**Kick-off: vertical linear module with servo motor**

We supply ready-made axes to builders of gantry loaders. They need an up-and-down axis that bolts to a gantry's saddle and carries a gripper. At present each builder designs its own. I expect 300 a year. Cost matters, but this is a mid-priced product, so reliability comes before the last saving.

**What it must do**
- Carry a 10 kg payload over a working stroke of at least 500 mm, at 1.3 m/s or faster.
- Withstand 300 N sideways at the tool in any horizontal direction, and whatever its own drive can push if the tool runs onto an obstacle.
- Return to the same height within 0.1 mm.
- Hold the load when the power fails.
- Stop before its mechanical ends if the control overruns the stroke at full speed.

**What it must fit**
- The saddle has eight M6 threads in two upright rows 180 mm apart, 50 and 110 mm above and below a line through two 6 mm dowels. The dowels stand in the same rows.
- With the axis raised, no part of it may hang more than 300 mm below the dowel line, because workpieces pass underneath. Lowered, its tool face must reach at least 700 mm below that line.
- Overall: 1200 mm long, 220 mm wide, and 420 mm out from the saddle.
- Mass: 30 kg at most with motor, since the gantry has to accelerate it.
- The gripper's cable and air hose, a bundle of up to 18 mm, need a protected way down to the tool.
- The builder's cabinet has a 220 V servo drive for motors up to 750 W, 24 V, and three M8 sensor cords.

**Where it works**
A dry factory hall with some dust, behind the machine's guards. Greasing and changing a sensor must be possible with the axis on the machine.

Processes and suppliers are open.

The designer's answer:

Directions: x runs from the saddle towards the motor, y to the rear, z up. x and y are zero at the beam's middle.

**1. Let the beam travel and the motor stand still**

A fixed beam with a travelling carriage would have to reach down about 700 mm and would always hang there; the limit when raised is 300 mm. So the carriage is bolted to the saddle and the beam runs through it. Motor and sensors stay on the carriage, and no module cable flexes with the stroke.

The beam is 980 mm long. Less the 260 mm carriage and two 16 mm buffers, 688 mm of travel remains. I use 560 mm and keep the rest for stopping.

**2. What the drive has to lift**

I estimate the moving parts at 15.4 kg. With payload the weight is 25.4 × 9.81 = 249 N.

- *Belt:* a steel-cord belt would be lighter, but it would link the brake to the load, and if it tore the beam would fall.
- *Screw:* a 20 mm lead needs 3900 rpm at 1.3 m/s, above the motor's 3000. A steeper lead works, but needs a driven nut with its own bearing and transmission.
- *Rack and pinion:* chosen. It is heavier, but simple: a steel bar on the beam and one gear on the carriage.

**3. Motor, ratio and brake**

The pinion has 26 teeth of module 1.5, so its pitch radius is 19.5 mm. Mounted directly on the motor it would need 249 × 0.0195 = 4.9 N m continuously; a 750 W motor gives 2.39. A 4:1 planetary gearbox solves this:

- Speed: 750 rpm × 122.5 mm = 1.53 m/s. A 5:1 box would give only 1.23.
- Rated thrust: 2.39 × 4 × 0.95 / 0.0195 = 465 N, against 249 N of weight.
- Peak thrust, from 7.16 N m: 1395 N.
- Gearbox torque at peak: 28.6 N m of 50.
- Brake: the load asks 249 × 0.0195 / 4 = 1.2 N m of its 3.8.

The pinion overhangs the gearbox, so the output shaft runs on two preloaded taper rollers. I estimate 4.2 kN on the front one at peak, against a static rating of about 32 kN.

**4. Guiding a long arm from a short carriage**

At the lowest stop the tool face is 799 mm below the lower guide blocks. The blocks are 166 mm apart, so 300 N becomes 300 × 965 / 166 = 1.74 kN at the lower level. Two size 15 rails, on the front and rear of the beam, share it at about 0.9 kN a block; each is rated 11.4 kN. One rail would survive, but would have to resist all the twist alone.

**5. One section that holds everything**

The beam is an 80 × 90 mm extrusion in 6063-T6. About 300 m a year of one section justifies a die. It provides:

- rail seats 3 mm deep, and a rebate in which rack and pinion run;
- a shoulder behind the rack, which takes the tooth separating force of 1395 × tan 20° = 508 N;
- slots for steel nut strips, so no long rows of threads are cut in aluminium;
- four screw ports round a hollow core for cable and hose.

The die leaves stock on the seats, which are milled afterwards for straightness.

Bending at the lower guides is 300 × 0.799 = 240 N m. Counting only the 3 mm front and rear skins, 54 mm wide between the slots, the section modulus is about 13,600 mm³ and the stress 18 MPa. For the other direction, where the rebate cuts into the section, I allow 25 MPa; 6063-T6 yields above 150.

**6. A carriage that sets itself to the rails**

Four plates of 6061-T6 form a box round the beam. The front plate is dowelled to the mounting plate and the motor plate. The rear plate has no dowels; it takes its place from the second rail, so the rails don't fight each other. At 300 a year I mill the plates from stock and anodise them, with no casting tools.

**7. Setting the mesh**

The gearbox sits on an adapter that slides 1.5 mm across the rack. Its 49.9 mm pilot fits between the flanks of an oblong bore, 50 mm wide, so thrust goes into the plate and not into the slotted screw holes. Backlash is set to 0.1 mm at the tightest place. The gearbox adds 8 arcmin, or 0.05 mm at the rack. At rest the weight keeps the teeth on one flank.

**8. Stopping at both ends**

Inductive limits trip 75 mm before the buffers going down and 40 mm going up. With 6 kg allowed for the rotor's inertia and 3 ms to react:

- down: (1395 − 249) / 31.4 = 36 m/s², which takes 37 mm;
- up: (1395 + 249) / 31.4 = 52 m/s², which takes 27 mm.

End plates let 2 mm into the motor plate take the buffers' blow on a shoulder.

**Making**

- Beam: extrude, saw, mill seats and ends, tap, ream, anodise.
- Plates, end blocks, end plates, adapter: mill, anodise.
- Pinion, 42CrMo4: turn, broach, hob, induction harden, blacken, grind the bore.
- Pinion washer: turn, blacken.
- Nut strips and sensor flags: saw from steel bar, tap or mill, zinc plate.
- Window plugs: mould in nitrile rubber.
- Bought: rails and blocks, hardened and ground rack, gearbox, braked motor with encoder, sensors, buffers, nipples, port plugs, fasteners.

**Assembly**

1. Slide nut strips and slot nuts into the beam; dowel and screw on the end blocks.
2. Fit rails, rack and flags.
3. Run on the guide blocks; fit nipples, port plugs and buffers.
4. Fit front and rear plates, mounting plate, then the motor plate with its end plates pushed against their shoulders.
5. Put adapter, key and pinion on the gearbox, insert it, set the backlash and tighten.
6. Fit the motor and tighten the clamp hub through its port.
7. Grease, plug the windows, set the sensors to 1 mm and bond the earth screw.

**Service**

Pinion and rack are greased through the front windows, the guide blocks from the carriage's ends. Sensors unscrew from outside. The beam must be lowered onto its buffers before motor or gearbox comes off, because only the motor's brake holds it. If that is forgotten, or a dead motor leaves the beam raised, it can fall on the fitter, so a mechanical lock on the carriage must hold the beam at any height during service, and a sign on the motor must tell the fitter to set it first; the lock's place and strength have to be worked out.

**Check against the brief**

| Target | Verdict |
|---|---|
| 10 kg payload | met: 249 N of 465 N rated thrust |
| Stroke 500 mm | to be checked: 560 mm, less what the shock absorbers take |
| 1.3 m/s | met: 1.53 m/s |
| 300 N sideways | to be tested: guides and beam hold by calculation, but joints and deflection have to be worked out first |
| Own drive's push | to be tested: 1395 N is within the gearbox's rating, but a collision at speed adds weight and inertia; that force must be calculated for gearbox, pinion and guides before release |
| 0.1 mm repeatability | to be tested |
| Holds without power | met: brake has three times the torque needed |
| Stops before the ends | met by calculation while the drive has power: 37 of 75 mm down, 27 of 40 mm up |
| Saddle pattern | positions met: eight 6.6 mm holes in rows 180 mm apart, 50 and 110 mm above and below two 6 mm dowel bores; the bores' fit over both dowels has still to be toleranced |
| 300 mm when raised | to be checked: 240 mm, more if longer shock absorbers stop the beam lower |
| 700 mm when lowered | met: 800 mm |
| Builder's cabinet | met: 220 V, 750 W motor; 24 V brake; three sensors with M8 plugs |
| 1200 × 220 × 420 mm | width missed with straight sensor cords; length and depth met: 1076 × 200 × 377 mm without cords |
| 30 kg | to be checked: about 28 kg by estimate, without beam lock and shock absorbers |
| 18 mm bundle | met: 22 mm bores in the end blocks |
| Dry, dusty hall | to be tested; rails and rack have no bellows |
| Greasing and sensors in place | met: windows open to the front, nipples stand 3.7 mm out of the carriage's ends, sensors screw out of the rear plate |
| Mid-priced | not shown: parts and work have to be costed at 300 a year before release |

**Trade-offs I accept, and what must still change**

- If power fails during a full-speed overrun, the brake needs 70 mm down and 36 mm up once closed. Its closing time uses up the few millimetres left, so the beam reaches the buffers.
- The buffers can't absorb a full-speed runaway, about 30 J without the rotor. Shock absorbers sized for that energy plus rotor, weight and drive thrust must replace them; their length has to be worked out and may take some of the 60 mm of stroke we have to spare.
- Straight sensor cords stand out past the 220 mm width and need room of their own. Sensors with a short cable tail that ends in the M8 plug must replace the present ones, so that the builder's cords can lie along the carriage. A 30 mm barrel would end 84 mm from the middle; with 3 mm of straight tail, a bend of 15 mm radius and half the plug that makes 84 + 3 + 15 + 5 = 107 mm of the 110 allowed, but only if the plug can't swing out. A holder for the plugs has to be worked out, also for the upper sensor, which sits only 50 mm below the carriage's end.
- The lowest 200 mm of rack never meets the pinion; it costs about 0.4 kg.

The model that follows still lacks the beam lock with its sign, the shock absorbers, the sensors with cable tails and the holder for their plugs. I won't release it without them.

design.py (build123d, millimetres) builds the pieces and their assembly, and ends with product, the parts list, where each made piece names the folder of its shop programs. Its other words: bodies: what moves as one, the first standing still; joins: how the copies of a body hold; joints: a tree, each at 0 in the pose drawn; stops: copies that meet at the end of a range; couples: gears, screws, belts and cables; cables: drawn only; order: each copy with the way it comes from, and how far; show: about six seconds of the product at work; stands: false if it is held, hung or bolted down; mounted: what a wall, door or bench holds; carries: the load of its use; yearly: how many are made in a year; spec: the ratings, loads, sizes and flows of such a product; drives: what moves each axis; tools: tool points with their payload; unit: two parts of one bought reducer or screw. Part 1 of 2:

FILE: design.py
"""Vertical rack-and-pinion module: the carriage with its servo drive stands still, the beam travels."""
import math
from functools import cache
from typing import NamedTuple

from build123d import *


# Metric screws, ISO 4762: thread pitch, clearance hole, head, counterbore, hexagon key
PITCH = {3: 0.5, 4: 0.7, 5: 0.8, 6: 1.0, 8: 1.25, 12: 1.5}
CLEAR = {3: 3.4, 4: 4.5, 5: 5.5, 6: 6.6, 8: 9}
HEAD = {3: 5.5, 4: 7, 5: 8.5, 6: 10, 8: 13}
SINK = {3: 6, 4: 8, 5: 9.5, 6: 11, 8: 14}
HEX_KEY = {3: 2.5, 4: 3, 5: 4, 6: 5, 8: 6}
EDGE, REAM_LEAD = 0.5, 0.3  # chamfer on outlines and lead-ins, and on reamed holes
DOWEL_D, DOWEL_L, DOWEL_IN = 6, 16, 10  # ISO 2338
CORNER = 5  # chamfer on the corners of plates and end blocks

# Beam
BEAM_X, BEAM_Y, BEAM_L, BEAM_R = 80, 90, 980, 2
BEAM_WALL = 3
SLOT_W, SLOT_LIP, SLOT_ROOM, SLOT_DEEP, SLOT_BEVEL = 8, 4.5, 15, 12.2, 2.7  # T-slot for slot 8 nuts, its inside
FRONT_SLOT_X, SIDE_SLOT_Y = 20, -27
REAR_SLOT_X = 5
REBATE_X, REBATE_Y = 29, -16  # rack and pinion run in this rebate, its depth
CORE_X, PORT_GRID, PORT_BOSS, PORT_WEB = -2, 40, 13, 4  # four screw ports round the hollow core
BEAM_DOWEL_X, BEAM_DOWEL_Y = 33.5, 39.5  # two solid corners take the dowels of the end blocks
STRIP_W, STRIP_T, STRIP_L = 10, 6, 978  # nut strips
STRIP_MOUTH, STRIP_LIP, STRIP_ROOM, STRIP_DEEP = 5.6, 3, 10.6, 11.3  # their slots

# End blocks
BLOCK_X, BLOCK_MID, BLOCK_H, BLOCK_BORE = 112, 13, 48, 22
CABLE_PORT_Z, PORT_PLUG_D, TOOL_DOWELS = 30, 18, 70
GLAND_D, GLAND_L = 12, 8  # M12 x 1.5 to EN 60423: beside the rail there is room for a 15 hexagon and its socket
RAIL_FREE = 0.5  # the rails' ends stand this far clear of the blocks
TOOL_GRID, BLOCK_SINK, BUFFER_STUD = (45, 50), 9, 10
BUFFER_D, BUFFER_H, BUFFER_X, BUFFER_Y = 16, 16, 60, 35
LENGTH = BEAM_L + 2 * BLOCK_H

# Size 15 profile rails and their blocks, ISO 12090
RAIL_X, RAIL_SEAT, RAIL_L, RAIL_W, RAIL_H, RAIL_WAIST = -20, 42, 1070, 15, 15, 11
RAIL_PITCH, RAIL_HOLES, RAIL_BORE, RAIL_SINK, RAIL_PLAY = 60, 18, 7.5, 5.3, 0.1
RAIL_CAP_T, RAIL_CAP_TIGHT = 1.1, 0.04  # caps close the end holes, past the beam, where no guide block runs
GUIDE_H, GUIDE_GAP, GUIDE_W, GUIDE_L, GUIDE_STEEL, GUIDE_GRID = 28, 4.3, 34, 61.4, 39.4, 26
GUIDE_SPAN, NIPPLE_H = 166, 20
NIPPLE_L = 20  # the nipples' heads stand out of the carriage's ends

# Rack and pinion
MODULE, PINION_TEETH, RACK_TEETH, PRESSURE, BACKLASH = 1.5, 26, 200, 20, 0.05  # backlash on each
TOOTH = math.pi * MODULE
PITCH_R = MODULE * PINION_TEETH / 2
RACK_W, RACK_H, RACK_L = 17, 17, RACK_TEETH * TOOTH
RACK_SEAT, RACK_BACK = 30, 42
RACK_SHOULDER, RACK_SHORT = 7, 0.4
RACK_HOLE, RACK_FIRST, RACK_PITCH, RACK_HOLES, RACK_SINK = 6, 55, 125, 8, 7
PINION_L, PINION_FACE, HUB_D, RECESS_D, RECESS_DEEP = 40.5, 16, 34, 27, 4
WASHER_D, WASHER_T, COUNTERSINK_D = 26, 5, 13.44  # countersunk for M6, ISO 10642
LOCK_D, LOCK_T, FLAT_D, FLAT_BORE, FLAT_T = 9.9, 1.6, 12, 6.4, 1.6  # M6 washers, DIN 7980 and ISO 7089
KEY_W, KEY_L, KEY_SUNK, KEYWAY_TO = 6, 28, 3.5, 12.8  # DIN 6885 A on a 20 shaft

# Carriage
CARRIAGE_Z, CARRIAGE_L, CARRIAGE_W, PLATE_T = 850, 260, 156, 12
INNER_Y = CARRIAGE_W / 2 - PLATE_T
SIDE_X0, SIDE_X1 = -39, 60
SEAT_DEEP, SEAT_L, SEAT_R = RAIL_SEAT + GUIDE_H - INNER_Y, 68, 3.2  # seats of the guide blocks
GUIDE_SINK = 4.4
WINDOW_X, WINDOW_SPAN, WINDOW_L, WINDOW_W = 48.5, 110, 90, 16
WINDOW_DEEP, GREASE_X, GREASE_SPAN, GREASE_L, GREASE_W = 2.2, 46, 52, 28, 8  # two greasing slots under each plug
PLUG_T, PLUG_PLAY, PLUG_WALL, PLUG_BARB, PLUG_NOSE = 2, 0.8, 1.5, 0.5, 3
BARB_IN, BARB_OUT = 25, 30  # slopes of the barbs, in degrees from the way in and out
TAB_L, TAB_T, TAB_H = 20, 3, 10  # pull tab of the plug
MOUNT_W, MOUNT_T, MOUNT_HOLES_Y, MOUNT_HOLES_Z = 200, 15, 90, (50, 110)
RELIEF_W, RELIEF_DEEP = 96, 2.5  # the beam passes here
MOUNT_SCREWS_Z, MOUNT_DOWEL_Z, MOUNT_SINK = (20, 123), 40, 7
ROW_PITCH, ROW_COUNT, ROW_SINK = 50, 5, 5.5
ROW_DOWEL_Z, ROW_DOWEL_DEEP = 115, 7
DOWEL_SLOT_W, DOWEL_SLOT_L = DOWEL_D + 0.05, DOWEL_D + 1  # the upper dowel locates the motor plate, the lower one clocks it in a slot
SPARE_Y, SPARE_Z, SPARE_OUTER_Y = 30, (0, -50, -110), 57
SPARE_SINGLES = (40, -100), (-40, 50), (-40, 100)
END_SCREW_Y, END_SCREW_Z, END_SINK = 59, 118, 4.4
NOTCH_Y, NOTCH_W, NOTCH_DEEP, NOTCH_R = 46, 14, 15, 3.2
END_T, END_GAP, END_PLAY, END_R = 20, 1.5, 0.4, 3.2
END_STEP, END_RELIEF = 2, 6  # the end plates are let into the motor plate, whose shoulders take the buffers' blow
END_X0, END_X1 = RAIL_X + GUIDE_W / 2 + END_GAP, SIDE_X1 + END_STEP

# Drive
DRIVE_Y, DRIVE_UP = RACK_BACK - RACK_H + MODULE - PITCH_R, 70
DRIVE_Z = CARRIAGE_Z + DRIVE_UP
RACK_Z = DRIVE_Z - (DRIVE_Z - BLOCK_H) // TOOTH * TOOTH
ADAPTER_L, ADAPTER_T, ADAPTER_CORNER, ADAPTER_GRID, ADAPTER_SINK = 116, 10, 7, (48, 102), 5.2
PILOT_D, PILOT_H, PILOT_PLAY, SPIGOT_PLAY, ADAPTER_BORE, GEAR_SINK = 50, 3, 0.1, 0.03, 44, 6.2
MESH_SET = 1.5  # the adapter slides this far across the rack to set the backlash
GEAR_SQUARE, GEAR_CORNERS, GEAR_FLANGE, GEAR_D, GEAR_L, GEAR_PCD = 90, 116, 9, 88, 111, 100
GEAR_NECK, GEAR_CONE, INPUT_SQUARE, INPUT_CORNERS = 81, 9, 84, 110
GEAR_SPIGOT, SPIGOT_H, SHAFT_D, SHAFT_L, SHAFT_COLLAR = 80, 3, 20, 46, 10  # size 90 planetary output
RING_Z, SUN_D, PLANET_D, PLANET_Z, PLANET_PIN, MESH_GAP = (38, 70), 24, 24, (46, 63), 8, 0.2
RING_D = SUN_D + 2 * PLANET_D
RATIO = 1 + RING_D / SUN_D
SUN_BEARING = 25, 47, 12  # 6005
# Two 32005 back to back carry the overhung pinion: at peak thrust the front one takes 4.2 kN of its 32 kN
TAPER_BORE, TAPER_D, TAPER_W, CUP_W, CUP_BORE, CUP_ANGLE, CUPS_Z = 25, 47, 15, 11.5, 37.4, 16, (19, 23)
SEAL_BORE, SEAL_W = 32, 7  # the seal runs on the nut that preloads them
CLAMP_Z, CLAMP_UP, CLAMP_PLUG = 99, 14, 11
CLAMP_D, CLAMP_W, CLAMP_SLIT = 42, 14, 1.5
MOTOR_SQUARE, MOTOR_CORNERS, MOTOR_FLAT, MOTOR_GROOVE, MOTOR_FLANGE, MOTOR_PCD = 80, 106, 44, 6.5, 8, 90
MOTOR_BODY, MOTOR_CAP, MOTOR_BOSS_D, MOTOR_BOSS_H, MOTOR_SEAM = 117, 11, 62, 2, 0.5
MOTOR_SPIGOT, MOTOR_SHAFT_D, MOTOR_SHAFT_L = 70, 19, 35  # 80 frame servo flange
STATOR_D, STATOR_BORE, STATOR_Z, SHIELD_Z, BRAKE_Z, ENCODER_Z = 72, 41, (20, 74), (78, 89), (89, 112), (112, 125)
FRONT_BEARING, FRONT_BEARING_Z, REAR_BEARING = (20, 42, 12), 3, (15, 32, 9)  # 6004 and 6002
LEAD_D, LEAD_PLUG_L = 6.5, 26
POWER_LEAD_Z, POWER_OUTLET_Z, POWER_OUTLET_H, POWER_PLUG_UP, POWER_PLUG_D = 40, 64, 14, 106, 18
SIGNAL_LEAD_Z, SIGNAL_PLUG_UP, SIGNAL_PLUG_D = 115, 93, 22
LEAD_UP = 58  # both leads leave their moulded elbows at this height
PHASE_WIRE_D, BRAKE_WIRE_D, SIGNAL_WIRE_D, BRAKE_WIRE_ASIDE, BRAKE_WIRE_UP = 3, 1.5, 3, 3, 32.7  # inside the motor
WINDING_D, BRAKE_D, ENCODER_D = 64, 64, 44
MOTOR_PLATE_X = SIDE_X1 + PLATE_T
GEAR_X = MOTOR_PLATE_X + ADAPTER_T
MOTOR_X = GEAR_X + GEAR_L

# Sensors: M8 x 1 barrels to IEC 60947-5-2, screwed through the rear plate to their gap and locked
SENSOR_D, SENSOR_PITCH, SENSOR_L, SENSOR_THREAD, SENSOR_GAP = 8, 1, 45, 33, 1
LIMIT_X, LIMIT_Z, HOME_X, HOME_Z, EARTH_Z = 34, 80, 14, -18, -45
CAM_T, CAM_HEEL, CAM_PAST, CAM_TONGUE, CAM_SINK = 8, 6, 5, 2, 4.4  # flags of flat bar 40 x 10 and 20 x 10
CAM_GAP = 2  # room over and beside the flags where they pass the end plates
HOME_L, LIMIT_L, LIMIT_SCREW_SPAN = 28, 90, 60  # a limit flag covers its sensor until the buffers are squeezed by half
LIMIT_REACH, HOME_REACH = (x + CAM_PAST - REAR_SLOT_X for x in (LIMIT_X, HOME_X))
SENSOR_IN = CARRIAGE_W / 2 - BEAM_Y / 2 - CAM_T - SENSOR_GAP

TRAVEL_UP = CARRIAGE_Z - CARRIAGE_L / 2 - BLOCK_H - BUFFER_H
TRAVEL_DOWN = LENGTH - BLOCK_H - BUFFER_H - CARRIAGE_Z - CARRIAGE_L / 2
LIMIT_LEAD_UP, LIMIT_LEAD_DOWN = 40, 75  # the limits trip this far before the buffers
STROKE, HOME_AT = (50, 610), 600  # the working stroke lies between the limits
LIMIT_CAMS_Z = (CARRIAGE_Z - LIMIT_Z - TRAVEL_UP + LIMIT_LEAD_UP - LIMIT_L / 2,
                CARRIAGE_Z + LIMIT_Z + TRAVEL_DOWN - LIMIT_LEAD_DOWN + LIMIT_L / 2)
HOME_CAM_Z = CARRIAGE_Z + HOME_Z - HOME_AT - HOME_L / 2

MOTOR_RATED, MOTOR_PEAK, MOTOR_RPM, EFFICIENCY, PAYLOAD = 2.39, 7.16, 3000, 0.95, 10
THRUST_PER_NM = RATIO * EFFICIENCY * 1000 / PITCH_R
SIDE_LOAD = 300  # newtons at the tool, as the gantry speeds up or a hand pushes

ON_FLOOR = (Align.CENTER, Align.CENTER, Align.MIN)


class Holes(NamedTuple):
    """Like holes in one face. kind: "tap", "ream", or "clear" for a screw of that size, counterbored by sink."""
    kind: str
    size: float
    face: Plane
    points: list
    depth: float
    blind: bool = False
    sink: float = 0
    pilot_to: float = 0
    fine: float = 0

    @property
    def pitch(self):
        return self.fine or PITCH[self.size]

    @property
    def drilled(self):
        """Depth of the pilot under a blind thread or reamed seat."""
        return self.pilot_to or self.depth + (2.5 * self.pitch if self.kind == "tap" else 1)

    @property
    def pilot(self):
        return self.size - (self.pitch if self.kind == "tap" else 0.2)

    def seats(self, place):
        """Where the heads of the screws bear, once the piece stands at place."""
        return [place * self.face.location * Pos(u, v, -self.sink) for u, v in self.points]


def grid(du, dv, u=0, v=0):
    return [(u + i * du / 2, v + j * dv / 2) for i, j in ((-1, -1), (1, -1), (1, 1), (-1, 1))]


def bolt_square(pcd):
    return grid(pcd / math.sqrt(2), pcd / math.sqrt(2))


def both(*values):
    return sorted(side * v for v in values for side in (-1, 1))


def row(pitch, count):
    return [(k - (count - 1) / 2) * pitch for k in range(count)]


def upper(z):
    return Plane.XY.offset(z)


def lower(z=0):
    """A face that looks down; its v runs along -y."""
    return Plane((0, 0, z), (1, 0, 0), (0, 0, -1))


def drill(patterns):
    """Cuts the patterns into the part that is being built."""
    for h in patterns:
        with Locations(h.face), Locations(*h.points):
            if h.kind == "clear":
                Hole(CLEAR[h.size] / 2, h.depth)
                if h.sink:
                    Hole(SINK[h.size] / 2, h.sink)
            else:
                Hole(h.size / 2, h.depth)
                if h.blind:
                    Hole(h.pilot / 2, h.drilled)
                if h.kind == "ream":
                    Cone(h.size / 2, h.size / 2 + REAM_LEAD, REAM_LEAD, align=(Align.CENTER, Align.CENTER, Align.MAX), mode=Mode.SUBTRACT)


def turned(points, mode=Mode.ADD):
    """Revolves a profile of (radius, z) about z, into the part that is being built."""
    with BuildSketch(Plane.XZ, mode=Mode.PRIVATE) as profile:
        with BuildLine():
            Polyline(*points, close=True)
        make_face()
    revolve(profile.sketch, Axis.Z, mode=mode)


def outline(corners):
    """A sketch through corners (u, v) or (u, v, radius), counter-clockwise."""
    with BuildSketch(mode=Mode.PRIVATE) as shape:
        Polygon(*[c[:2] for c in corners], align=None)
        for c in corners:
            if len(c) > 2:
                fillet(shape.vertices().sort_by_distance((*c[:2], 0))[0], c[2])
    return shape.sketch


def cropped(du, dv, corner, u=0):
    """The corners of a rectangle with chamfered corners."""
    a, b = du / 2, dv / 2
    return [(u + p, q) for p, q in ((corner - a, -b), (a - corner, -b), (a, corner - b), (a, b - corner),
                                    (a - corner, b), (corner - a, b), (-a, b - corner), (-a, corner - b))]


def plate(corners, thickness):
    """A plate on z = 0 with both rims chamfered."""
    with BuildPart(mode=Mode.PRIVATE) as blank:
        extrude(outline(corners), thickness)
        levels = blank.edges().group_by(Axis.Z)
        chamfer(levels[0] + levels[-1], EDGE)
    return blank.part


def rims(part, radius, z):
    return [e for e in part.edges().filter_by(GeomType.CIRCLE) if abs(e.radius - radius) < 1e-3 and abs(e.arc_center.Z - z) < 1e-3]


# ---------------------------------------------------------------- beam and what travels with it

PORTS = grid(PORT_GRID, PORT_GRID, CORE_X)
RAIL_ZS = row(RAIL_PITCH, RAIL_HOLES)
RACK_ZS = [RACK_FIRST + k * RACK_PITCH for k in range(RACK_HOLES)]


def beam_dowels(hand):
    """Where the two dowels stand on a face whose v runs along hand x y."""
    return [(side * BEAM_DOWEL_X, -side * hand * BEAM_DOWEL_Y) for side in (-1, 1)]


BEAM_HOLES = [*[Holes("tap", 8, face, PORTS, 20, True) for face in (lower(), upper(BEAM_L))],
              *[Holes("ream", DOWEL_D + 0.02, face, beam_dowels(hand), 8) for face, hand in ((lower(), -1), (upper(BEAM_L), 1))]]


def rail_grooves(free, lead=EDGE):
    """The grooves of both rails with their lead-ins, wider and deeper by free."""
    half, depth = (RAIL_W + RAIL_PLAY) / 2 + free, BEAM_Y / 2 - RAIL_SEAT + free
    flank = [(half, -depth), (half, -lead), (half + 2 * lead, lead)]
    with BuildSketch(mode=Mode.PRIVATE) as grooves:
        with Locations((RAIL_X + RAIL_PLAY / 2, BEAM_Y / 2)):
            Polygon(*flank, *[(-u, v) for u, v in reversed(flank)], align=None)
        mirror(about=Plane.XZ)
    return grooves.sketch


def beam_section(stock=0):
    """The beam's section; the die leaves stock on the seats of rails and rack."""
    x, y = BEAM_X / 2, BEAM_Y / 2
    xi, yi, port = x - BEAM_WALL, y - BEAM_WALL, PORT_GRID / 2
    pad, ledge, toe = RACK_SEAT + stock, RACK_SEAT + RACK_SHOULDER, RACK_BACK - RACK_H - 1
    t_slot = [(1, SLOT_W / 2), (-SLOT_LIP, SLOT_W / 2), (-SLOT_LIP, SLOT_ROOM / 2),
              (SLOT_BEVEL - SLOT_DEEP, SLOT_ROOM / 2), (-SLOT_DEEP, SLOT_ROOM / 2 - SLOT_BEVEL)]
    strip_slot = [(1, STRIP_MOUTH / 2), (-STRIP_LIP, STRIP_MOUTH / 2), (-STRIP_LIP, STRIP_ROOM / 2), (-STRIP_DEEP, STRIP_ROOM / 2)]
    box_x, box_y = STRIP_ROOM / 2 + PORT_WEB, RAIL_SEAT - STRIP_DEEP - BEAM_WALL
    solid = BEAM_DOWEL_Y - DOWEL_D / 2 - BEAM_WALL
    with BuildSketch(mode=Mode.PRIVATE) as hollow:
        Polygon((-xi, -yi), (RAIL_X - box_x, -yi), (RAIL_X - box_x, -box_y), (RAIL_X + box_x, -box_y), (RAIL_X + box_x, -yi),
                (10, -yi), (10, -34), (16, -29), (16, -18), (22, -18), (26, -17), (26, 28), (20, 28), (20, port), (16, port),
                (16, 30), (-1, 30), (-5, 34), (-5, yi),
                (RAIL_X + box_x, yi), (RAIL_X + box_x, box_y), (RAIL_X - box_x, box_y), (RAIL_X - box_x, solid), (-xi, solid), align=None)
        with Locations(*PORTS):
            Circle(PORT_BOSS / 2, mode=Mode.SUBTRACT)
        with Locations((CORE_X - port, 0)):
            Rectangle(BEAM_WALL, BEAM_Y, mode=Mode.SUBTRACT)
        fillet(hollow.vertices(), 0.6)
    with BuildSketch(mode=Mode.PRIVATE) as section:
        add(outline([(-x, -y, BEAM_R), (x, -y, BEAM_R), (x, REBATE_Y, 1), (REBATE_X, REBATE_Y, 1), (REBATE_X, toe), (pad, toe),
                     (pad, RACK_BACK - stock), (ledge, RACK_BACK - stock), (ledge, y, 1), (-x, y, BEAM_R)]))
        add(rail_grooves(-stock, EDGE + stock), mode=Mode.SUBTRACT)
        with Locations(Location((FRONT_SLOT_X, -y), -90), Location((x, SIDE_SLOT_Y)), Location((REAR_SLOT_X, y), 90)):
            Polygon(*t_slot, *[(u, -v) for u, v in reversed(t_slot)], align=None, mode=Mode.SUBTRACT)
        with Locations(Location((RAIL_X, -RAIL_SEAT), -90), Location((RACK_SEAT, RACK_BACK - RACK_HOLE)), Location((RAIL_X, RAIL_SEAT), 90)):
            Polygon(*strip_slot, *[(u, -v) for u, v in reversed(strip_slot)], align=None, mode=Mode.SUBTRACT)
        add(hollow.sketch, mode=Mode.SUBTRACT)
        with Locations(*PORTS):
            Circle(BEAM_HOLES[0].pilot / 2, mode=Mode.SUBTRACT)
    return section.sketch


def make_beam():
    with BuildPart() as beam:
        extrude(beam_section(), BEAM_L)
        drill(BEAM_HOLES)
    return beam.part


RAIL_STRIP_HOLES = [Holes("tap", 4, upper(STRIP_T), [(z, 0) for z in RAIL_ZS[1:-1]], STRIP_T)]
RACK_STRIP_HOLES = [Holes("tap", 5, upper(STRIP_T), [(z - LENGTH / 2, 0) for z in RACK_ZS], STRIP_T)]


def nut_strip(holes):
    with BuildPart() as strip:
        Box(STRIP_L, STRIP_W, STRIP_T, align=ON_FLOOR)
        drill(holes)
    return strip.part


@cache
def make_rail_nut_strip():
    return nut_strip(RAIL_STRIP_HOLES)


def make_rack_nut_strip():
    return nut_strip(RACK_STRIP_HOLES)


RACK_DRILLING = [Holes("clear", 5, upper(RACK_W), [(z - RACK_Z, RACK_HOLE) for z in RACK_ZS], RACK_W, sink=RACK_SINK)]


def make_rack():
    """Bought hardened and ground. Along x, its back on y = 0, its seat on z = 0; each end lies in a gap."""
    slope, half = math.tan(math.radians(PRESSURE)), TOOTH / 4 + BACKLASH / 2
    root, mouth = half - 1.25 * MODULE * slope, half + MODULE * slope
    with BuildPart() as rack:
        with Locations((RACK_SHORT, 0)):
            Box(RACK_L - 2 * RACK_SHORT, RACK_H, RACK_W, align=Align.MIN)
        drill(RACK_DRILLING)
        with BuildSketch():
            with Locations(*[(k * TOOTH, RACK_H - MODULE) for k in range(RACK_TEETH + 1)]):
                Polygon((-root, -1.25 * MODULE), (root, -1.25 * MODULE), (mouth, MODULE), (-mouth, MODULE), align=None)
        extrude(amount=RACK_W, mode=Mode.SUBTRACT)
    return rack.part


BLOCK_OUTLINE = cropped(BLOCK_X, BEAM_Y, CORNER, BLOCK_MID)
BLOCK_SCREWS = Holes("clear", 8, lower(), PORTS, BLOCK_H, sink=BLOCK_SINK)
BUFFER_HOLES = Holes("tap", 6, upper(BLOCK_H), [(BUFFER_X, y) for y in both(BUFFER_Y)], BUFFER_STUD + 2, True)
TOOL_PORT, TOP_PORT = (Holes("tap", GLAND_D, Plane((0, side * BEAM_Y / 2, CABLE_PORT_Z), (1, 0, 0), (0, side, 0)), [(0, 0)], GLAND_L + 4, True,
                             pilot_to=BEAM_Y / 2 - BLOCK_BORE / 4) for side in (-1, 1))  # gland thread, open to the bore
TOOL_PINS, TOP_PINS = (Holes("ream", DOWEL_D - 0.02, upper(BLOCK_H), beam_dowels(hand), DOWEL_IN, True) for hand in (1, -1))
BLOCK_HOLES = [
    BLOCK_SCREWS, BUFFER_HOLES,
    Holes("ream", DOWEL_D, lower(), [(CORE_X, y) for y in both(TOOL_DOWELS / 2)], 8, True),
]
TOP_BLOCK_HOLES = [*BLOCK_HOLES, TOP_PORT, TOP_PINS]
TOOL_BLOCK_HOLES = [*BLOCK_HOLES, TOOL_PORT, TOOL_PINS, Holes("tap", 6, lower(), grid(*TOOL_GRID, BLOCK_MID), 12, True)]


def end_block(holes):
    """Its outer face lies on z = 0. It is dowelled to the beam; the rails run on over it without touching."""
    with BuildPart() as block:
        add(plate(BLOCK_OUTLINE, BLOCK_H))
        extrude(rail_grooves(RAIL_FREE), BLOCK_H, dir=(0, 0, 1), mode=Mode.SUBTRACT)
        with Locations((CORE_X, 0)):
            Hole(BLOCK_BORE / 2, BLOCK_H)
        chamfer(rims(block, BLOCK_BORE / 2, 0) + rims(block, BLOCK_BORE / 2, BLOCK_H), EDGE)
        drill(holes)
    return block.part


def make_top_block():
    return end_block(TOP_BLOCK_HOLES)


def make_tool_block():
    return end_block(TOOL_BLOCK_HOLES)


LIMIT_SCREWS, HOME_SCREWS = (Holes("clear", 4, upper(CAM_T), [(0, v) for v in places], CAM_T + CAM_TONGUE, sink=CAM_SINK)
                             for places in (both(LIMIT_SCREW_SPAN / 2), [0]))
TONGUE_W = SLOT_W - 0.4


def sensor_cam(reach, length, screws):
    """Lies on the beam at z = 0, its tongue in the rear slot."""
    with BuildPart() as cam:
        with Locations(((reach - CAM_HEEL) / 2, 0)):
            Box(reach + CAM_HEEL, length, CAM_T, align=ON_FLOOR)
        Box(TONGUE_W, length, 2 * CAM_TONGUE)
        drill([screws])
    return cam.part


@cache
def make_limit_flag():
    return sensor_cam(LIMIT_REACH, LIMIT_L, LIMIT_SCREWS)


def make_home_flag():
    return sensor_cam(HOME_REACH, HOME_L, HOME_SCREWS)


# ---------------------------------------------------------------- carriage

SIDE_OUTLINE = grid(SIDE_X1 - SIDE_X0, CARRIAGE_L, (SIDE_X0 + SIDE_X1) / 2)
SIDE_FOOT = Plane((SIDE_X0, 0, PLATE_T / 2), (0, 1, 0), (-1, 0, 0))
SIDE_HEAD = Plane((SIDE_X1, 0, PLATE_T / 2), (0, 1, 0), (1, 0, 0))
SEAT_X1 = RAIL_X + GUIDE_W / 2
SEAT_OUTLINES = [[(SIDE_X0 - PLATE_T, v - SEAT_L / 2), (SEAT_X1, v - SEAT_L / 2, SEAT_R),
                  (SEAT_X1, v + SEAT_L / 2, SEAT_R), (SIDE_X0 - PLATE_T, v + SEAT_L / 2)] for v in both(GUIDE_SPAN / 2)]
GUIDE_SCREWS = Holes("clear", 4, upper(PLATE_T), [p for v in both(GUIDE_SPAN / 2) for p in grid(GUIDE_GRID, GUIDE_GRID, RAIL_X, v)],
                     PLATE_T - SEAT_DEEP, sink=GUIDE_SINK)
SIDE_HOLES = [
    GUIDE_SCREWS,
    Holes("tap", 6, SIDE_FOOT, [(v, 0) for v in both(*MOUNT_SCREWS_Z)], 14, True),
    Holes("tap", 5, SIDE_HEAD, [(v, 0) for v in row(ROW_PITCH, ROW_COUNT)], 12, True),
]
FRONT_DOWELS = [Holes("ream", DOWEL_D - 0.02, face, [(v, 0) for v in both(at)], DOWEL_IN, True)
                for face, at in ((SIDE_FOOT, MOUNT_DOWEL_Z), (SIDE_HEAD, ROW_DOWEL_Z))]
FRONT_HOLES = SIDE_HOLES + FRONT_DOWELS
SENSOR_HOLES = Holes("tap", SENSOR_D, upper(PLATE_T), [(LIMIT_X, LIMIT_Z), (LIMIT_X, -LIMIT_Z), (HOME_X, -HOME_Z)], PLATE_T, fine=SENSOR_PITCH)
EARTH_HOLE = Holes("tap", 6, upper(PLATE_T), [(HOME_X, -EARTH_Z)], PLATE_T)  # its thread is masked from the anodising
REAR_HOLES = [*SIDE_HOLES, SENSOR_HOLES, EARTH_HOLE]  # no dowels: the rear plate finds its place on the second rail


def side_plate(holes):
    """Its inner face lies on z = 0; y runs along the beam."""
    with BuildPart() as side:
        add(plate(SIDE_OUTLINE, PLATE_T))
        for seat in SEAT_OUTLINES:
            extrude(outline(seat), SEAT_DEEP, mode=Mode.SUBTRACT)
        drill(holes)
    return side.part


WINDOWS = [(WINDOW_X, v) for v in both(WINDOW_SPAN / 2)]
GREASE_SLOTS = [(GREASE_X, v + along) for _, v in WINDOWS for along in both(GREASE_SPAN / 2)]


def make_front_plate():
    with BuildPart() as front:
        add(side_plate(FRONT_HOLES))
        for places, length, width, depth in ((WINDOWS, WINDOW_L, WINDOW_W, WINDOW_DEEP), (GREASE_SLOTS, GREASE_L, GREASE_W, PLATE_T)):
            with BuildSketch(upper(PLATE_T)):
                with Locations(*places):
                    SlotOverall(length, width, rotation=90)
            extrude(amount=-depth, mode=Mode.SUBTRACT)
    return front.part


def make_rear_plate():
    return side_plate(REAR_HOLES)


def skirts(z, out=0):
    """The outlines of two greasing slots, widened by out, at the height z of their plug."""
    with BuildSketch(upper(z), mode=Mode.PRIVATE) as ring:
        with Locations(*[(GREASE_X - WINDOW_X, v) for v in both(GREASE_SPAN / 2)]):
            SlotOverall(GREASE_L + 2 * out, GREASE_W + 2 * out, rotation=90)
    return ring.sketch


@cache
def make_window_plug():
    """Its head lies on z = 0; the barbs round its hollow skirts snap in behind the plate, and let go at a pull on the tab."""
    behind, back = WINDOW_DEEP - PLATE_T, PLUG_BARB / math.tan(math.radians(BARB_OUT))
    with BuildPart() as plug:
        with BuildSketch():
            SlotOverall(WINDOW_L - PLUG_PLAY, WINDOW_W - PLUG_PLAY, rotation=90)
        extrude(amount=PLUG_T)
        fillet(plug.edges().group_by(Axis.Z)[-1], EDGE)
        with BuildSketch(upper(PLUG_T)):
            SlotOverall(TAB_L, TAB_T, rotation=90)
        extrude(amount=TAB_H)
        fillet(plug.edges().group_by(Axis.Z)[-1], TAB_T / 3)
        extrude(skirts(0), behind)
        extrude(skirts(behind - back, PLUG_BARB), back, taper=BARB_OUT)
        extrude(skirts(behind - back, PLUG_BARB), back - PLUG_NOSE, taper=BARB_IN)
        extrude(skirts(0, -PLUG_WALL), behind - PLUG_NOSE, mode=Mode.SUBTRACT)
    return plug.part


ROW_Y = INNER_Y + PLATE_T / 2
MOUNT_OUTLINE = cropped(MOUNT_W, CARRIAGE_L, CORNER)
MOUNT_SCREWS = Holes("clear", 6, lower(), [(u, v) for u in both(ROW_Y) for v in both(*MOUNT_SCREWS_Z)], MOUNT_T, sink=MOUNT_SINK)
MOUNT_HOLES = [
    MOUNT_SCREWS,
    Holes("clear", 6, lower(), [(u, v) for u in both(MOUNT_HOLES_Y) for v in both(*MOUNT_HOLES_Z)], MOUNT_T),
    Holes("ream", DOWEL_D + 0.02, upper(MOUNT_T), [(-ROW_Y, v) for v in both(MOUNT_DOWEL_Z)], 7, True),
    Holes("ream", DOWEL_D, lower(), [(u, 0) for u in both(MOUNT_HOLES_Y)], 8, True),  # for the machine's dowels
]


def make_mounting_plate():
    """The face that is bolted to the machine lies on z = 0."""
    with BuildPart() as mount:
        add(plate(MOUNT_OUTLINE, MOUNT_T))
        with Locations((0, 0, MOUNT_T)):
            Box(RELIEF_W, CARRIAGE_L, 2 * RELIEF_DEEP, mode=Mode.SUBTRACT)
        drill(MOUNT_HOLES)
    return mount.part


MOTOR_PLATE_OUTLINE = cropped(CARRIAGE_W, CARRIAGE_L, CORNER)
NOTCH_OUTLINES = [[(*p, NOTCH_R) for p in grid(NOTCH_W, 2 * NOTCH_DEEP, NOTCH_Y, v)] for v in both(CARRIAGE_L / 2)]
END_SEATS = [[(*p, END_R) for p in grid(2 * INNER_Y, 2 * END_T, 0, v)] for v in both(CARRIAGE_L / 2)]
END_RELIEFS = grid(2 * INNER_Y - END_RELIEF / 2, CARRIAGE_L - 2 * END_T + END_RELIEF / 2)  # clear the end plates' corners
ROW_SCREWS = Holes("clear", 5, upper(PLATE_T), [(u, v) for u in both(ROW_Y) for v in row(ROW_PITCH, ROW_COUNT)], PLATE_T, sink=ROW_SINK)
END_SCREWS = Holes("clear", 4, upper(PLATE_T), grid(2 * END_SCREW_Y, 2 * END_SCREW_Z), PLATE_T, sink=END_SINK)
SPARE_POINTS = [*[(u, v) for u in both(SPARE_Y) for v in SPARE_Z], *[(u, 0) for u in both(SPARE_OUTER_Y)], *SPARE_SINGLES]
MOTOR_PLATE_HOLES = [
    ROW_SCREWS, END_SCREWS,
    Holes("tap", 5, upper(PLATE_T), grid(*ADAPTER_GRID, DRIVE_Y, DRIVE_UP) + SPARE_POINTS, PLATE_T),
    Holes("ream", DOWEL_D + 0.02, lower(), [(-ROW_Y, -ROW_DOWEL_Z)], ROW_DOWEL_DEEP, True),
]
DOWEL_SLOT_AT = (-ROW_Y, -ROW_DOWEL_Z)


def make_motor_plate():
    """Its inner face lies on z = 0; y runs along the beam."""
    with BuildPart() as cover:
        add(plate(MOTOR_PLATE_OUTLINE, PLATE_T))
        for notch in NOTCH_OUTLINES:
            extrude(outline(notch), PLATE_T, mode=Mode.SUBTRACT)
        with BuildSketch():  # the flanks of this bore take the thrust from the adapter's pilot
            with Locations((DRIVE_Y, DRIVE_UP)):
                SlotCenterToCenter(MESH_SET, PILOT_D)
        extrude(amount=PLATE_T, mode=Mode.SUBTRACT)
        chamfer(cover.faces().sort_by(Axis.Z)[-1].inner_wires()[0].edges(), EDGE)
        for seat in END_SEATS:
            extrude(outline(seat), END_STEP, mode=Mode.SUBTRACT)
        with Locations(lower()), Locations(*END_RELIEFS):
            Hole(END_RELIEF / 2, END_STEP)
        for lead, depth, taper in ((0, ROW_DOWEL_DEEP, 0), (REAM_LEAD, REAM_LEAD, 45)):  # the dowel's slot and its lead-in
            with BuildSketch():
                with Locations(DOWEL_SLOT_AT):
                    SlotOverall(DOWEL_SLOT_L + 2 * lead, DOWEL_SLOT_W + 2 * lead, rotation=90)
            extrude(amount=depth, taper=taper, mode=Mode.SUBTRACT)
        drill(MOTOR_PLATE_HOLES)
    return cover.part


END_Y, END_BAR_X = INNER_Y - END_PLAY, RACK_SEAT + RACK_W + END_GAP
END_OPENING = [
    (END_X0, BEAM_Y / 2 + CAM_T + CAM_GAP), (REAR_SLOT_X + LIMIT_REACH + CAM_GAP, BEAM_Y / 2 + CAM_T + CAM_GAP, END_R),
    (REAR_SLOT_X + LIMIT_REACH + CAM_GAP, RACK_BACK + END_GAP, 1), (END_BAR_X, RACK_BACK + END_GAP, END_R),
    (END_BAR_X, RACK_BACK - RACK_H - END_GAP, END_R), (RACK_SEAT + END_GAP, RACK_BACK - RACK_H - END_GAP, 1),
    (RACK_SEAT + END_GAP, REBATE_Y + END_GAP, 1), (BEAM_X / 2 + END_GAP, REBATE_Y + END_GAP, END_R),
    (BEAM_X / 2 + END_GAP, -BEAM_Y / 2 - END_GAP, END_R), (END_X0, -BEAM_Y / 2 - END_GAP),
]
END_OUTLINE = [(END_X0, -END_Y), (END_X1, -END_Y), (END_X1, END_Y), (END_X0, END_Y), *END_OPENING]
END_Z = (CARRIAGE_L - END_T) / 2


def end_plate_holes(out):
    face = Plane((END_X1, 0, out * (END_SCREW_Z - END_Z)), (0, 1, 0), (1, 0, 0))
    return [Holes("tap", 4, face, [(v, 0) for v in both(END_SCREW_Y)], 12, True)]


def end_plate(out):
    """Closes one end of the carriage round the beam; its outer face looks along out x z."""
    with BuildPart() as end:
        extrude(outline(END_OUTLINE), END_T / 2, both=True)
        drill(end_plate_holes(out))
    return end.part


def make_upper_end_plate():
    return end_plate(1)


def make_lower_end_plate():
    return end_plate(-1)


# ---------------------------------------------------------------- drive

ADAPTER_OUTLINE = cropped(GEAR_SQUARE, ADAPTER_L, ADAPTER_CORNER)
ADAPTER_RECESS = SPIGOT_H + 0.5
ADAPTER_SCREWS = Holes("clear", 5, upper(ADAPTER_T), grid(*ADAPTER_GRID), ADAPTER_T, sink=ADAPTER_SINK)
GEAR_SCREWS = Holes("clear", 6, lower(), bolt_square(GEAR_PCD), ADAPTER_T, sink=GEAR_SINK)
ADAPTER_SLOTS = [(SINK[5], ADAPTER_SINK), (CLEAR[5], ADAPTER_T)]


def make_adapter():
    with BuildPart() as adapter:
        add(plate(ADAPTER_OUTLINE, ADAPTER_T))
        Cylinder((PILOT_D - PILOT_PLAY) / 2, 2 * PILOT_H)
        Hole(ADAPTER_BORE / 2, ADAPTER_T)
        with Locations((0, 0, ADAPTER_T)):
            Hole(GEAR_SPIGOT / 2, ADAPTER_RECESS)
        chamfer(rims(adapter, GEAR_SPIGOT / 2, ADAPTER_T) + rims(adapter, (PILOT_D - PILOT_PLAY) / 2, -PILOT_H), EDGE)
        drill([GEAR_SCREWS])
        for width, depth in ADAPTER_SLOTS:
            with BuildSketch(ADAPTER_SCREWS.face):
                with Locations(*ADAPTER_SCREWS.points):
                    SlotCenterToCenter(MESH_SET, width)
            extrude(amount=-depth, mode=Mode.SUBTRACT)
    return adapter.part


TIP_R, ROOT_R = PITCH_R + MODULE, PITCH_R - 1.25 * MODULE
PINION_OUTSIDE = [(TIP_R - EDGE, 0), (TIP_R, EDGE), (TIP_R, PINION_FACE - EDGE), (TIP_R - EDGE, PINION_FACE),
                  (HUB_D / 2 + EDGE, PINION_FACE), (HUB_D / 2, PINION_FACE + EDGE), (HUB_D / 2, PINION_L - EDGE), (HUB_D / 2 - EDGE, PINION_L)]
PINION_INSIDE = [(SHAFT_D / 2 + EDGE, PINION_L), (SHAFT_D / 2, PINION_L - EDGE), (SHAFT_D / 2, RECESS_DEEP),
                 (RECESS_D / 2, RECESS_DEEP), (RECESS_D / 2, EDGE), (RECESS_D / 2 + EDGE, 0)]


def gap_flank():
    """Points of the involute on the +y side of a gap that lies on +x, from the base circle outward."""
    angle = math.radians(PRESSURE)
    base = PITCH_R * math.cos(angle)
    start = (TOOTH / 4 + BACKLASH / 2) / PITCH_R - (math.tan(angle) - angle)
    last = math.sqrt(((TIP_R + 0.2) / base) ** 2 - 1)
    polar = [(base * math.hypot(1, t), start + t - math.atan(t)) for t in (last * k / 7 for k in range(8))]
    return [(r * math.cos(a), r * math.sin(a)) for r, a in [(ROOT_R, start), *polar]]


def make_pinion():
    """A tooth and the keyway lie on +x."""
    root, *flank = gap_flank()
    with BuildPart() as pinion:
        turned(PINION_OUTSIDE + PINION_INSIDE)
        with BuildSketch(mode=Mode.PRIVATE) as gap:
            with BuildLine():
                Line(root, flank[0])
                Spline(*flank)
                mirror(about=Plane.XZ)
                Line(flank[-1], (flank[-1][0], -flank[-1][1]))
                ThreePointArc(root, (ROOT_R, 0), (root[0], -root[1]))
            make_face()
        with BuildSketch():
            with PolarLocations(0, PINION_TEETH, start_angle=180 / PINION_TEETH):
                add(gap.sketch)
        extrude(amount=PINION_FACE, mode=Mode.SUBTRACT)
        Box(KEYWAY_TO, KEY_W, PINION_L, align=(Align.MIN, Align.CENTER, Align.MIN), mode=Mode.SUBTRACT)
    return pinion.part


def make_pinion_washer():
    with BuildPart() as washer:
        Cylinder(WASHER_D / 2, WASHER_T, align=ON_FLOOR)
        chamfer(washer.edges().filter_by(GeomType.CIRCLE), EDGE)
        with Locations(lower()):
            CounterSinkHole(CLEAR[6] / 2, COUNTERSINK_D / 2, counter_sink_angle=90)
    return washer.part


# ---------------------------------------------------------------- bought: fasteners and guides

@cache
def make_screw(size, length):
    with BuildPart() as screw:
        r, head, tip = size / 2, HEAD[size] / 2, 0.1 * size
        turned([(0, -length), (r - tip, -length), (r, tip - length), (r, 0), (head, 0), (head, size - tip), (head - tip, size), (0, size)])
        with BuildSketch(upper(size)):
            RegularPolygon(HEX_KEY[size] / 2, 6, major_radius=False)
        extrude(amount=-0.55 * size, mode=Mode.SUBTRACT)
    return screw.part


def make_button_screw(length):
    """M6, ISO 7380."""
    with BuildPart() as screw:
        Cylinder(5.25, 3.3, align=ON_FLOOR)
        with Locations((0, 0, -2.2)):
            Sphere(5.9, mode=Mode.INTERSECT)
        turned([(0, -length), (2.4, -length), (3, 0.6 - length), (3, 0), (0, 0)])
        with BuildSketch(upper(3.3)):
            RegularPolygon(2, 6, major_radius=False)
        extrude(amount=-2.1, mode=Mode.SUBTRACT)
    return screw.part


def make_countersunk_screw(length):
    """M6, ISO 10642; the top of its head lies on z = 0."""
    with BuildPart() as screw:
        turned([(0, -length), (2.4, -length), (3, 0.6 - length), (3, 3 - COUNTERSINK_D / 2), (COUNTERSINK_D / 2, 0), (0, 0)])
        with BuildSketch():
            RegularPolygon(2, 6, major_radius=False)
        extrude(amount=-2.6, mode=Mode.SUBTRACT)
    return screw.part


def make_lock_washer():
    """Pressed flat."""
    with BuildPart() as washer:
        Cylinder(LOCK_D / 2, LOCK_T, align=ON_FLOOR)
        Hole(LOCK_D / 2 - LOCK_T)
        with Locations(Location((LOCK_D / 2, 0, LOCK_T / 2), (30, 0, 0))):
            Box(LOCK_D / 2, 0.3, 4 * LOCK_T, mode=Mode.SUBTRACT)
    return washer.part


def make_earth_washer():
    with BuildPart() as washer:
        Cylinder(FLAT_D / 2, FLAT_T, align=ON_FLOOR)
        Hole(FLAT_BORE / 2)
    return washer.part


@cache
def make_dowel():
    with BuildPart() as dowel:
        Cylinder(DOWEL_D / 2, DOWEL_L, align=ON_FLOOR)
        chamfer(dowel.edges().filter_by(GeomType.CIRCLE), EDGE)
    return dowel.part


def make_key():
    with BuildPart() as key:
        with BuildSketch():
            SlotOverall(KEY_L, KEY_W)
        extrude(amount=KEY_W)
        chamfer(key.faces().sort_by(Axis.Z)[0].edges() + key.faces().sort_by(Axis.Z)[-1].edges(), 0.3)
    return key.part


NUT_L, NUT_W, NUT_T, NUT_BEVEL, NUT_NECK, NUT_RIB, NUT_END, NUT_BALL = 22, 13.5, 6.4, 2.4, 7.8, 1.2, 8, 3.5


@cache
def make_slot_nut():
    half = [(NUT_W / 2 - NUT_BEVEL, -NUT_T), (NUT_W / 2, NUT_BEVEL - NUT_T), (NUT_W / 2, 0), (NUT_NECK / 2, 0), (NUT_NECK / 2, NUT_RIB)]
    with BuildPart() as nut:
        with BuildSketch(Plane.YZ.offset(-NUT_END)):
            Polygon(*half, *[(-u, v) for u, v in reversed(half)], align=None)
        extrude(amount=NUT_L)
        with Locations((NUT_L - NUT_END - NUT_BALL, 0, SLOT_LIP - SLOT_DEEP + NUT_BALL / 2)):
            Sphere(NUT_BALL / 2)
        Hole(2)
    return nut.part


RAIL_SCREWS = Holes("clear", 4, upper(RAIL_H), [(z, 0) for z in RAIL_ZS], RAIL_H, sink=RAIL_SINK)
GUIDE_HOLES = [Holes("tap", 4, upper(GUIDE_H), grid(GUIDE_GRID, GUIDE_GRID), 5),
               Holes("tap", 4, Plane.YZ.offset(GUIDE_L / 2), [(0, NIPPLE_H)], 6)]


def rail_bar(length, play):
    w, n, h = RAIL_W / 2 + play, RAIL_WAIST / 2 + play, RAIL_H
    half = [(w, -play), (w, 0.45 * h), (n, 0.58 * h), (n, 0.68 * h), (w, 0.8 * h), (w, 0.95 * h + play), (w - 0.05 * h, h + play)]
    with BuildPart() as bar:
        with BuildSketch(Plane.YZ):
            Polygon(*half, *[(-u, v) for u, v in reversed(half)], align=None)
        extrude(amount=length / 2, both=True)
    return bar.part


@cache
def make_rail():
    with BuildPart() as rail:
        add(rail_bar(RAIL_L, 0))
        with Locations(RAIL_SCREWS.face), Locations(*RAIL_SCREWS.points):
            CounterBoreHole(CLEAR[4] / 2, RAIL_BORE / 2, RAIL_SINK, RAIL_H)
    return rail.part


@cache
def make_rail_cap():
    with BuildPart() as cap:
        Cylinder((RAIL_BORE + RAIL_CAP_TIGHT) / 2, RAIL_CAP_T, align=ON_FLOOR)
        chamfer(cap.edges().group_by(Axis.Z)[0], REAM_LEAD)
    return cap.part


@cache
def make_guide_block():
    with BuildPart() as block:
        with Locations((0, 0, GUIDE_GAP)):
            Box(GUIDE_STEEL, GUIDE_W, GUIDE_H - GUIDE_GAP, align=ON_FLOOR)
        chamfer(block.edges().filter_by(Axis.X).group_by(Axis.Z)[-1], EDGE)
        with Locations((0, 0, GUIDE_GAP)):  # end caps and seals
            Box(GUIDE_L, GUIDE_W - 1, GUIDE_H - GUIDE_GAP - 1.2, align=ON_FLOOR)
        add(rail_bar(GUIDE_L, 0.03), mode=Mode.SUBTRACT)
        drill(GUIDE_HOLES)
    return block.part


@cache
def make_grease_nipple():
    with BuildPart() as nipple:
        turned([(0.6, -4), (2, -4), (2, NIPPLE_L - 3), (2.6, NIPPLE_L - 2), (2.6, NIPPLE_L - 1.3), (1.5, NIPPLE_L), (0.6, NIPPLE_L)])
        with BuildSketch():
            RegularPolygon(3, 6, major_radius=False)
            Circle(0.6, mode=Mode.SUBTRACT)
        extrude(amount=NIPPLE_L - 4)
    return nipple.part


@cache
def make_buffer():
    with BuildPart() as buffer:
        Cylinder(BUFFER_D / 2, BUFFER_H, align=ON_FLOOR)
        fillet(buffer.edges().group_by(Axis.Z)[-1], 1.5)
        Cylinder(3, 2 * BUFFER_STUD)
    return buffer.part


@cache
def make_port_plug():
    r, head = GLAND_D / 2, PORT_PLUG_D / 2
    with BuildPart() as plug:
        turned([(0, -1), (r - 2.5, -1), (r - 2.5, -GLAND_L), (r - 0.7, -GLAND_L), (r, 0.7 - GLAND_L), (r, 0), (head, 0), (head, 3), (head - 1, 4), (0, 4)])
        with Locations((0, 0, 4)):
            Box(12, 1.6, 3, mode=Mode.SUBTRACT)
    return plug.part


# ---------------------------------------------------------------- bought: sensors

@cache
def make_sensor():
    """Its sensing face lies on z = 0; its other end is a three-pin M8 plug, IEC 61076-2-104."""
    r, floor = SENSOR_D / 2, SENSOR_L - 6.5
    with BuildPart() as sensor:
        turned([(0, 0), (r - EDGE, 0), (r, EDGE), (r, SENSOR_THREAD), (r - 0.7, SENSOR_THREAD), (r - 0.7, floor), (r, floor),
                (r, SENSOR_L - EDGE), (r - EDGE, SENSOR_L), (2.8, SENSOR_L), (2.8, floor), (0, floor)])
        with Locations((0, 0, floor)), PolarLocations(1.7, 3, angular_range=270):
            Cylinder(0.5, 5.5, align=ON_FLOOR)
    return sensor.part


@cache
def make_sensor_nut():
    with BuildPart() as nut:
        with BuildSketch():
            RegularPolygon(6.5, 6, major_radius=False)
        extrude(amount=4)
        turned([(SENSOR_D / 2, 0), (6.4, 0), (7.6, 0.8), (7.6, 3.2), (6.4, 4), (SENSOR_D / 2, 4)], Mode.INTERSECT)
    return nut.part


# ---------------------------------------------------------------- bought: planetary gearbox, its flange on z = 0

GEAR_FLANGE_HOLES = Holes("tap", 6, lower(), bolt_square(GEAR_PCD), GEAR_FLANGE)
GEAR_INPUT_HOLES = Holes("tap", 6, upper(GEAR_L), bolt_square(MOTOR_PCD), 14)
CLAMP_PORT = Plane((-INPUT_SQUARE / 2, CLAMP_UP, CLAMP_Z), z_dir=(-1, 0, 0)).location
CLAMP_SCREW = Holes("clear", 5, Plane((-CLAMP_D / 2, CLAMP_UP, CLAMP_Z), z_dir=(-1, 0, 0)), [(0, 0)], CLAMP_D / 2, sink=CLAMP_D / 2 - 6)
CLAMP_THREAD = Holes("tap", 5, Plane((CLAMP_SLIT / 2, CLAMP_UP, CLAMP_Z), z_dir=(-1, 0, 0)), [(0, 0)], 18)
RUN = 0.02


@cache
def make_bearing(bore, outside, width):
    with BuildPart() as bearing:
        a, d = bore / 2 + RUN, outside / 2
        b, c = a + (d - a) * 0.3, d - (d - a) * 0.3
        turned([(a, 0), (b, 0), (b, 1), (c, 1), (c, 0), (d, 0), (d, width), (c, width), (c, width - 1), (b, width - 1), (b, width), (a, width)])
    return bearing.part


def raceway(z):
    """Radius of a cup's raceway at z from its back."""
    return CUP_BORE / 2 + z * math.tan(math.radians(CUP_ANGLE))


@cache
def make_gearbox_bearing_cup():
    with BuildPart() as cup:
        turned([(raceway(0), 0), (TAPER_D / 2, 0), (TAPER_D / 2, CUP_W), (raceway(CUP_W), CUP_W)])
    return cup.part


@cache
def make_gearbox_bearing_cone():
    a = TAPER_BORE / 2
    with BuildPart() as cone:
        turned([(a, 0), (a + 2, 0), (a + 2, 2), (raceway(1) - RUN, 1), (raceway(CUP_W) - RUN, CUP_W),
                (a + 5, TAPER_W - 2), (a + 5, TAPER_W), (a, TAPER_W)])
    return cone.part


def make_gearbox_shaft_nut():
    with BuildPart() as nut:
        Cylinder(SEAL_BORE / 2, SEAL_W, align=ON_FLOOR)
        chamfer(nut.edges().group_by(Axis.Z)[0], EDGE)
        Hole(TAPER_BORE / 2)
    return nut.part


def make_gearbox_output_housing():
    seat, (first, second) = TAPER_D / 2, CUPS_Z
    spigot, r, end = (GEAR_SPIGOT - SPIGOT_PLAY) / 2, RING_D / 2, RING_Z[0]
    with BuildPart() as housing:
        with BuildSketch():
            Rectangle(GEAR_SQUARE, GEAR_SQUARE)
            Circle(GEAR_CORNERS / 2, mode=Mode.INTERSECT)
            Circle(seat, mode=Mode.SUBTRACT)
        extrude(amount=GEAR_FLANGE)
        turned([(seat, -SPIGOT_H), (spigot - EDGE, -SPIGOT_H), (spigot, EDGE - SPIGOT_H), (spigot, 0), (r, 0), (r, end), (seat, end),
                (seat, second), (seat - 2.5, second), (seat - 2.5, first), (seat, first)])
        drill([GEAR_FLANGE_HOLES])
    return housing.part


def make_gearbox_seal():
    """Its lip is drawn free, 0.5 into the nut."""
    a, d = SEAL_BORE / 2, TAPER_D / 2
    with BuildPart() as seal:
        turned([(a + 1, 0), (d, 0), (d, SEAL_W), (d - 2, SEAL_W), (d - 2, 2), (a + 2.5, 2), (a + 2.5, 6), (a + 0.5, 6),
                (a - 0.5, 5.5), (a - 0.5, 4.5), (a + 1, 3)])
    return seal.part

def make_gearbox_ring():
    with BuildPart() as ring:
        with BuildSketch(upper(GEAR_FLANGE)):
            Circle(GEAR_D / 2)
            Circle(RING_D / 2, mode=Mode.SUBTRACT)
        extrude(amount=GEAR_NECK - GEAR_FLANGE)
        chamfer(rims(ring, GEAR_D / 2, GEAR_NECK), 1)
    return ring.part


def make_gearbox_input_housing():
    seat, start, r, recess = SUN_BEARING[1] / 2, RING_Z[1], RING_D / 2, GEAR_L - SPIGOT_H - 1
    shoulder = start + SUN_BEARING[2]
    with BuildPart() as housing:
        turned([(0, GEAR_NECK), (INPUT_SQUARE / 2 - EDGE, GEAR_NECK), (INPUT_CORNERS / 2, GEAR_NECK + GEAR_CONE), (INPUT_CORNERS / 2, GEAR_L), (0, GEAR_L)])
        Box(INPUT_SQUARE, INPUT_SQUARE, GEAR_L, align=ON_FLOOR, mode=Mode.INTERSECT)
        chamfer(housing.edges().group_by(Axis.Z)[-1], 1)
        turned([(0, start), (r, start), (r, GEAR_NECK), (0, GEAR_NECK)])
        turned([(0, start), (seat, start), (seat, shoulder), (seat - 2.5, shoulder), (seat - 2.5, shoulder + 4), (28, shoulder + 4),
                (28, recess), (MOTOR_SPIGOT / 2, recess), (MOTOR_SPIGOT / 2, GEAR_L - EDGE), (MOTOR_SPIGOT / 2 + EDGE, GEAR_L), (0, GEAR_L)], Mode.SUBTRACT)
        drill([GEAR_INPUT_HOLES])
        with Locations(CLAMP_PORT):
            Hole(CLAMP_PLUG / 2, INPUT_SQUARE / 2)
    return housing.part


def make_gearbox_plug():
    with BuildPart() as plug:
        turned([(0, -5), (CLAMP_PLUG / 2, -5), (CLAMP_PLUG / 2, 0), (CLAMP_PLUG / 2 + 0.5, 0), (CLAMP_PLUG / 2, 0.8), (0, 0.8)])
    return plug.part


KEY_SEAT = Plane((SHAFT_D / 2 - KEY_SUNK, 0, -(SHAFT_L + SHAFT_COLLAR) / 2), (0, 0, 1), (1, 0, 0))
SHAFT_END_HOLE = Holes("tap", 6, lower(-SHAFT_L), [(0, 0)], 16)
PLANET_PLACES = PolarLocations((SUN_D + PLANET_D) / 2, 3).locations


def make_gearbox_output_shaft():
    """In one piece with the planet carrier."""
    r, journal, rim = SHAFT_D / 2, TAPER_BORE / 2, RING_D / 2 - 2
    with BuildPart() as shaft:
        turned([(0, -SHAFT_L), (r - EDGE, -SHAFT_L), (r, EDGE - SHAFT_L), (r, -SHAFT_COLLAR), (journal, -SHAFT_COLLAR), (journal, RING_Z[0]),
                (journal + 3, RING_Z[0]), (journal + 3, RING_Z[0] + 1), (rim, RING_Z[0] + 1), (rim, PLANET_Z[0] - 0.1), (0, PLANET_Z[0] - 0.1)])
        with Locations(upper(PLANET_Z[0] - 1)), Locations(*PLANET_PLACES):
            Cylinder(PLANET_PIN / 2, PLANET_Z[1] - PLANET_Z[0] + 2, align=ON_FLOOR)
        with BuildSketch(upper(PLANET_Z[1] + 0.1)):
            Circle(rim)
            Circle(journal + 4, mode=Mode.SUBTRACT)
        extrude(amount=4)
        with BuildSketch(KEY_SEAT):
            SlotOverall(KEY_L, KEY_W)
        extrude(amount=KEY_W, mode=Mode.SUBTRACT)
        drill([SHAFT_END_HOLE])
    return shaft.part


@cache
def make_gearbox_planet():
    with BuildPart() as planet:
        with BuildSketch(upper(PLANET_Z[0])):
            Circle(PLANET_D / 2 - MESH_GAP)
            Circle(PLANET_PIN / 2 + RUN, mode=Mode.SUBTRACT)
        extrude(amount=PLANET_Z[1] - PLANET_Z[0])
    return planet.part


def make_gearbox_sun_shaft():
    """Sun, journal and slit clamp hub."""
    journal, bore, floor = SUN_BEARING[0] / 2, MOTOR_SHAFT_D / 2, GEAR_L - MOTOR_SHAFT_L - 1
    near, far = RING_Z[1] - RUN, RING_Z[1] + SUN_BEARING[2] + RUN
    collar, hub, end = PLANET_Z[1] + 0.5, CLAMP_Z - CLAMP_W / 2, CLAMP_Z + CLAMP_W / 2
    with BuildPart() as sun:
        turned([(0, PLANET_Z[0] + 0.5), (SUN_D / 2, PLANET_Z[0] + 0.5), (SUN_D / 2, collar), (journal + 3, collar), (journal + 3, near),
                (journal, near), (journal, far), (journal + 2, far), (journal + 2, hub), (CLAMP_D / 2, hub), (CLAMP_D / 2, end),
                (bore + EDGE, end), (bore, end - EDGE), (bore, floor), (0, floor)])
        with Locations((0, CLAMP_UP, CLAMP_Z)):
            Box(CLAMP_SLIT, CLAMP_D / 2, 2 * CLAMP_W, mode=Mode.SUBTRACT)
        drill([CLAMP_SCREW, CLAMP_THREAD])
    return sun.part


# ---------------------------------------------------------------- bought: servo motor, its flange on z = 0, its leads toward +y

MOTOR_SCREWS = Holes("clear", 6, upper(MOTOR_FLANGE), bolt_square(MOTOR_PCD), MOTOR_FLANGE)
SIGNAL_ENTRY = Plane((0, MOTOR_SQUARE / 2, SIGNAL_LEAD_Z - 1), z_dir=(0, 1, 0))


def motor_section(inset=0):
    square = MOTOR_SQUARE - 2 * inset
    with BuildSketch(mode=Mode.PRIVATE) as section:
        Polygon(*cropped(square, square, (MOTOR_SQUARE - MOTOR_FLAT) / 2), align=None)
        with Locations(*MOTOR_SCREWS.points):
            Circle(MOTOR_GROOVE + inset, mode=Mode.SUBTRACT)
        fillet(section.vertices(), 1)
    return section.sketch
